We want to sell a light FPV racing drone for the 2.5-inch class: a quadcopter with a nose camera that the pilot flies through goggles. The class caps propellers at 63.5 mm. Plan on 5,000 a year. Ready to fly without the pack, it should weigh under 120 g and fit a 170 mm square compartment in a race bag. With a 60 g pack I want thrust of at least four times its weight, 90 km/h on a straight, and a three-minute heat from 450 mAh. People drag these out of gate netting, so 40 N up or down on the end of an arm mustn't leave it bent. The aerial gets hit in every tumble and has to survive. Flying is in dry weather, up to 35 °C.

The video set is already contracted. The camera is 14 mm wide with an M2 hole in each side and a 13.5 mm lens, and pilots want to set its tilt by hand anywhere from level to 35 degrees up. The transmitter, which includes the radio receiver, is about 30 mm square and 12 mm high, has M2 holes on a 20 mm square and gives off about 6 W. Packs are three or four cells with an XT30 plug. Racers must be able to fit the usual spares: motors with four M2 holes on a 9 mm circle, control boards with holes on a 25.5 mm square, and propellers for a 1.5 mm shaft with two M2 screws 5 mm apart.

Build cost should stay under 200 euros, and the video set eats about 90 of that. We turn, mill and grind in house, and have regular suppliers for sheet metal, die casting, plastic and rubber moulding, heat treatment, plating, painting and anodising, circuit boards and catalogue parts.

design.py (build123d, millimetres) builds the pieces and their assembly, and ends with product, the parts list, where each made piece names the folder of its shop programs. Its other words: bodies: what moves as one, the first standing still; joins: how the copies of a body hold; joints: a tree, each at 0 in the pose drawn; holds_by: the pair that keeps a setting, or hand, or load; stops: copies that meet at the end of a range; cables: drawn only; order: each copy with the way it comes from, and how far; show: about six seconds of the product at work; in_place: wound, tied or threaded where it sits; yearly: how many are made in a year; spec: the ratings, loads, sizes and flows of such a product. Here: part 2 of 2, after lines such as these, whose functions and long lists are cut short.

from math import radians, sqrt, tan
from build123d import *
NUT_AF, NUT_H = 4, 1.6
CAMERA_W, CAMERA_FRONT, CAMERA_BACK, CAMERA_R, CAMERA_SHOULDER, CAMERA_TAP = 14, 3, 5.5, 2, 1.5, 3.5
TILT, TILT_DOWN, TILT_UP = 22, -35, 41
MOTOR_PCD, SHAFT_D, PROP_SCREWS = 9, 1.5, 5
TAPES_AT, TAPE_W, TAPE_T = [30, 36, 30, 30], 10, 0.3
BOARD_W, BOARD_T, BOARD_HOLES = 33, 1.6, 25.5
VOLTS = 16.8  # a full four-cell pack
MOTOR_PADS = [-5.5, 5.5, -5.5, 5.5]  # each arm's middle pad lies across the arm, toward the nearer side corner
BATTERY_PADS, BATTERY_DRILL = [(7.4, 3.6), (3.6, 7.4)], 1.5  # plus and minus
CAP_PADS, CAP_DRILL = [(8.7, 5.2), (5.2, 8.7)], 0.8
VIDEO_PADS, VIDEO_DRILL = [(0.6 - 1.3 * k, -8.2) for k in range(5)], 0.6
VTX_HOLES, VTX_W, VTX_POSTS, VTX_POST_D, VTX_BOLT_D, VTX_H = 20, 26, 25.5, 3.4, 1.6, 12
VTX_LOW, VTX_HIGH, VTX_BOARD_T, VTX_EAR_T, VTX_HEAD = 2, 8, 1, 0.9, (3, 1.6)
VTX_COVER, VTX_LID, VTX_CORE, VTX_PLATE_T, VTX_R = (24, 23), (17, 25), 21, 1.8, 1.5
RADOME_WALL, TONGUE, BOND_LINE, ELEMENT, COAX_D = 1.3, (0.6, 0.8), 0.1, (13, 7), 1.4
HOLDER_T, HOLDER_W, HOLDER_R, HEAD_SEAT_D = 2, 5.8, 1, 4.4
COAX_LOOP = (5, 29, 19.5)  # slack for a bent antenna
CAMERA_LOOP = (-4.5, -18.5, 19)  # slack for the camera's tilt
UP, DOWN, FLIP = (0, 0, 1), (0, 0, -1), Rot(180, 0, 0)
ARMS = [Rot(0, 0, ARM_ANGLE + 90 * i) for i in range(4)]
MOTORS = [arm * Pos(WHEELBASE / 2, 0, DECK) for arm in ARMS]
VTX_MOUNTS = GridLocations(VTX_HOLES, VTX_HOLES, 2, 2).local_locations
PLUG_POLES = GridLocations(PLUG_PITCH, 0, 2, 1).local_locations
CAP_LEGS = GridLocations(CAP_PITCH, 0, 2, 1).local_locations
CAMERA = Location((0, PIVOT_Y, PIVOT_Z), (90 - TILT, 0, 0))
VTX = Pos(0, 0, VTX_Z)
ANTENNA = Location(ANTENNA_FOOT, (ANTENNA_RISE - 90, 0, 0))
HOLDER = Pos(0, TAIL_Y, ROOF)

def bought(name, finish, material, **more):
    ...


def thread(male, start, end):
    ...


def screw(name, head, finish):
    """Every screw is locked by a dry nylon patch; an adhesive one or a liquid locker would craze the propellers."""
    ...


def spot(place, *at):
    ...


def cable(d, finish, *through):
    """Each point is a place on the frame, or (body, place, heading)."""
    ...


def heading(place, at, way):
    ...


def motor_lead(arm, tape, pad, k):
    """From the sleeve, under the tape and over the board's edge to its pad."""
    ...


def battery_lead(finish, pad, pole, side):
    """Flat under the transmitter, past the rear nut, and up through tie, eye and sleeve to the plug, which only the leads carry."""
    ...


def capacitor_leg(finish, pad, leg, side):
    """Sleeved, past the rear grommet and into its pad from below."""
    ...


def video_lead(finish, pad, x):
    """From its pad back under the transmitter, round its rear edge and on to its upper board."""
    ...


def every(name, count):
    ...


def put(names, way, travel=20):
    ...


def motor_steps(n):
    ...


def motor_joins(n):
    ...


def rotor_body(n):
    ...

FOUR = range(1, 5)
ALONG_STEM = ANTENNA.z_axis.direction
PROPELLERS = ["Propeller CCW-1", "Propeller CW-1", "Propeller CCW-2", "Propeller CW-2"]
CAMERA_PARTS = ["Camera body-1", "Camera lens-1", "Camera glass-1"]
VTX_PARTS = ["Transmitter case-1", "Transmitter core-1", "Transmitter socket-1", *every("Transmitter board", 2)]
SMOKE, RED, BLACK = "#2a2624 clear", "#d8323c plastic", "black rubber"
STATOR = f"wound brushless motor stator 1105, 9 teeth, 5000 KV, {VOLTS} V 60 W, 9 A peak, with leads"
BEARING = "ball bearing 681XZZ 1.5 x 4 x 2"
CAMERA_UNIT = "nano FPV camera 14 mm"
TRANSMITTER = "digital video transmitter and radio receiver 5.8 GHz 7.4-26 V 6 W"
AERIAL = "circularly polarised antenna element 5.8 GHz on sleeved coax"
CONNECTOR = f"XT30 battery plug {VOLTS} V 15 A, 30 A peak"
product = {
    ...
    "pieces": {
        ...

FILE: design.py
        "Motor shaft": {"folder": "motor_shaft", "material": "stainless steel 420", "finish": "stainless steel"},
        "Antenna cup": {"folder": "antenna_cup", "material": "PC", "finish": SMOKE},
        "Antenna cap": {"folder": "antenna_cap", "material": "PC", "finish": SMOKE},
        "Stator core": bought(STATOR, "#3d6b3a paint", "steel"),
        "Stator winding": bought(STATOR, "copper", "copper"),

        "Lead sleeve": bought(STATOR, BLACK, "rubber"),
        "Bearing outer ring": bought(BEARING, "steel", "steel"),
        "Bearing inner ring": bought(BEARING, "steel", "steel"),
        "Magnet": bought("arc magnet N52H, nickel-plated", "nickel", "neodymium", grams=0.09),
        "Shaft washer": bought("shim washer 1.5 x 2.2 x 0.2", "brass", "brass"),  # its thickness is picked to set the end play
        "Shaft clip": bought("E-clip DIN 6799 1.2", "blackened steel", "spring steel", flexible=True),
        "Camera body": bought(CAMERA_UNIT, "aluminium", "aluminium", grams=2,
                              threads=[thread(False, (x * CAMERA_W / 2, 0, 0), (x * (CAMERA_W / 2 - CAMERA_TAP), 0, 0)) for x in (1, -1)]),
        "Camera lens": bought(CAMERA_UNIT, "black plastic", "ABS", grams=1.2),
        "Camera glass": bought(CAMERA_UNIT, "#141c28 paint", "glass", grams=0.3),
        "Transmitter case": bought(TRANSMITTER, "aluminium", "aluminium", grams=12,
                                   threads=[thread(False, spot(at, 0, 0, VTX_H), spot(at, 0, 0, VTX_HIGH + VTX_BOARD_T)) for at in VTX_MOUNTS]),
        "Transmitter core": bought(TRANSMITTER, "black plastic", "steel", grams=3),
        "Transmitter board": bought(TRANSMITTER, "#3c4636 plastic", "FR4", grams=2),
        "Transmitter socket": bought(TRANSMITTER, "stainless steel", "stainless steel", grams=0.7),
        "Antenna": bought(AERIAL, "black plastic", "copper", grams=1.5),
        "Antenna sleeve": bought(AERIAL, "black plastic", "rubber"),
        "Cable tie": bought("nylon cable tie 1.8 mm", "black plastic", "PA6"),
        "Plug housing": bought(CONNECTOR, "#e6be3c plastic", "PA6", grams=0.4),
        "Plug pin": bought(CONNECTOR, "brass", "brass", grams=0.3),
        "Black sleeve": bought("heat-shrink sleeve 3 mm, black", BLACK, "rubber"),
        "Red sleeve": bought("heat-shrink sleeve 3 mm, red", RED, "rubber"),
        "Capacitor": bought("low-ESR polymer capacitor 220 uF 25 V, 3 A ripple", "black plastic", "aluminium", grams=0.9),
        "Grommet": bought("M2 damping grommet", "#e03a30 plastic", "silicone"),
        "Spacer": bought("nylon spacer M2 x 3.5", "black plastic", "PA6"),
        "Nut": bought("self-locking nylon nut M2", "black plastic", "PA6", threads=[thread(False, (0, 0, 0), (0, 0, NUT_H))]),
        "Bush": bought("brass spacer 2.2 x 3 x 1.8", "brass", "brass"),
        "Battery strap": bought("hook-and-loop battery strap 10 mm", "black fabric", "fabric", grams=1),
        "Tape": bought("cloth tape 10 mm", "black fabric", "fabric"),
        **screw("Motor screw", "button head", "blackened steel"),
        **screw("Propeller screw", "button head", "blackened steel"),
        **screw("Board screw", "button head", "blackened steel"),
        **screw("Camera screw", "button head", "blackened steel"),
        **screw("Short cage screw", "button head", "stainless steel"),
        **screw("Long cage screw", "button head", "stainless steel"),
        **screw("Transmitter screw", "cross-recess cheese head", "#2c3a4e paint"),
    },
    "bodies": {
        "frame": [],
        "camera": [*CAMERA_PARTS, *every("Camera screw", 2)],
        **{f"rotor {n}": rotor_body(n) for n in FOUR},
    },
    "joins": [
        *[[f"Tape-{n}", "Bottom plate-1", "glue"] for n in FOUR],
        *[[pad, "Bottom plate-1", "glue"] for pad in every("Battery pad", 2)],
        ["Capacitor-1", "Bottom plate-1", "glue"],  # bedded in silicone, so that its legs carry no weight
        *[join for n in FOUR for join in motor_joins(n)],
        ["Antenna sleeve-1", "Holder-1", "clamp"],
        ["Antenna cup-1", "Antenna sleeve-1", "glue"],
        ["Antenna cap-1", "Antenna cup-1", "glue"],
        ["Black sleeve-1", "Plug pin-1", "press"],  # shrunk on by heat
        ["Red sleeve-1", "Plug pin-2", "press"],  # shrunk on by heat
    ],
    "joints": [
        {"name": "tilt", "type": "hinge", "on": "frame", "moves": "camera", "at": spot(CAMERA), "axis": [-1, 0, 0],
         "range": [TILT_DOWN - TILT, TILT_UP - TILT], "holds_by": ["Side plate-1", "Camera body-1"]},
        *[{"name": f"motor {n}", "type": "hinge", "on": "frame", "moves": f"rotor {n}", "at": spot(motor), "axis": UP if n % 2 else DOWN}
          for n, motor in zip(FOUR, MOTORS)],
    ],
    "stops": [{"joint": "tilt", "at": TILT_DOWN - TILT, "between": ["Camera lens-1", "Bottom plate-1"]},
              {"joint": "tilt", "at": TILT_UP - TILT, "between": ["Camera lens-1", "Top plate-1"]}],
    "cables": [
        *[motor_lead(*way, k) for way in zip(ARMS, TAPES_AT, MOTOR_PADS) for k in (-1, 0, 1)],
        battery_lead(RED, BATTERY_PADS[0], PLUG_POLES[1], 1),
        battery_lead(BLACK, BATTERY_PADS[1], PLUG_POLES[0], -1),
        capacitor_leg(RED, CAP_PADS[0], CAP_LEGS[1], 1),
        capacitor_leg(BLACK, CAP_PADS[1], CAP_LEGS[0], -1),
        *[video_lead(finish, pad, x) for finish, pad, x in zip((RED, BLACK, "grey plastic", BLACK, BLACK), VIDEO_PADS, (9, 8, 7, 6, 5))],
        cable(COAX_D, BLACK, heading(ANTENNA, (0, 0, 0), DOWN), heading(HOLDER, (0, -HOLDER_W / 2 - COAX_D, 0), DOWN),
              COAX_LOOP, heading(VTX, (0, VTX_CORE / 2, VTX_H / 3), (0, -1, 0))),
        cable(COAX_D, BLACK, ("camera", *heading(CAMERA, (0, 0, -CAMERA_BACK), DOWN)[1:]),
              CAMERA_LOOP, heading(VTX, (0, -VTX_CORE / 2, VTX_H / 3), (0, 1, 0))),
    ],
    "order": [
        {"put": ["Bottom plate-1"]},
        *[step for n in FOUR for step in motor_steps(n)],
        put(every("Motor screw", 16), DOWN),
        put(every("Board screw", 4), DOWN),
        put(every("Battery pad", 2), DOWN),
        {"put": ["Battery strap-1"], "in_place": "threaded"},
        {"group": "controller", "steps": [{"put": ["Control board-1"]}, put(every("Grommet", 4), UP)]},
        put(["@controller"], UP),
        put(["Capacitor-1"], UP),
        put(every("Nut", 4), UP),
        {"put": every("Tape", 4), "in_place": "wound"},  # over the motor leads, once they are soldered
        put(every("Standoff", 3), UP),
        put(every("Long cage screw", 3), DOWN),
        {"group": "nose", "steps": [{"put": CAMERA_PARTS}, put(["Side plate-1"], (1, 0, 0)), put(["Side plate-2"], (-1, 0, 0)),
                                    put(["Camera screw-1"], (1, 0, 0)), put(["Camera screw-2"], (-1, 0, 0))]},
        put(["@nose"], UP, 30),
        {"group": "roof", "steps": [{"put": VTX_PARTS}, put(every("Spacer", 4), UP), put(["Top plate-1"], UP),
                                    put(every("Transmitter screw", 4), UP)]},
        put(["@roof"], UP, 30),
        put(every("Short cage screw", 2), UP),
        put(["Holder-1"], UP),
        put(["Bush-1"], UP),
        put(["Long cage screw-4"], UP),
        {"group": "aerial", "steps": [{"put": ["Antenna-1", "Antenna sleeve-1"]}, put(["Antenna cup-1"], -ALONG_STEM, 40),
                                      put(["Antenna cap-1"], ALONG_STEM)]},
        put(["@aerial"], ALONG_STEM),
        {"group": "plug", "steps": [{"put": ["Plug housing-1", *every("Plug pin", 2)]}, put(["Black sleeve-1", "Red sleeve-1"], DOWN)]},
        put(["@plug"], UP),
        {"put": ["Cable tie-1"], "in_place": "tied"},
        put(PROPELLERS, UP),
        put(every("Propeller screw", 8), UP),
    ],
    "show": [
        {"move": {"tilt": -TILT}, "seconds": 0.8},
        {"move": {"tilt": TILT_UP - TILT - 5}, "seconds": 1},
        {"move": {"tilt": 0}, "seconds": 0.5},
        {"move": {f"motor {n}": 2160 for n in FOUR}, "seconds": 4, "steady": True},
    ],
    "spec": {
        "volts": VOLTS, "grams": 101,  # without the pack
        "mates": [["Bottom plate-1", f"holes {BOARD_HOLES}"], ["Top plate-1", f"holes {VTX_HOLES}"], ["Motor base-1", f"PCD {MOTOR_PCD}"]],
        "loads": [{"on": propeller, "newtons": 2.1, "way": UP} for propeller in PROPELLERS[:2]],
    },
}
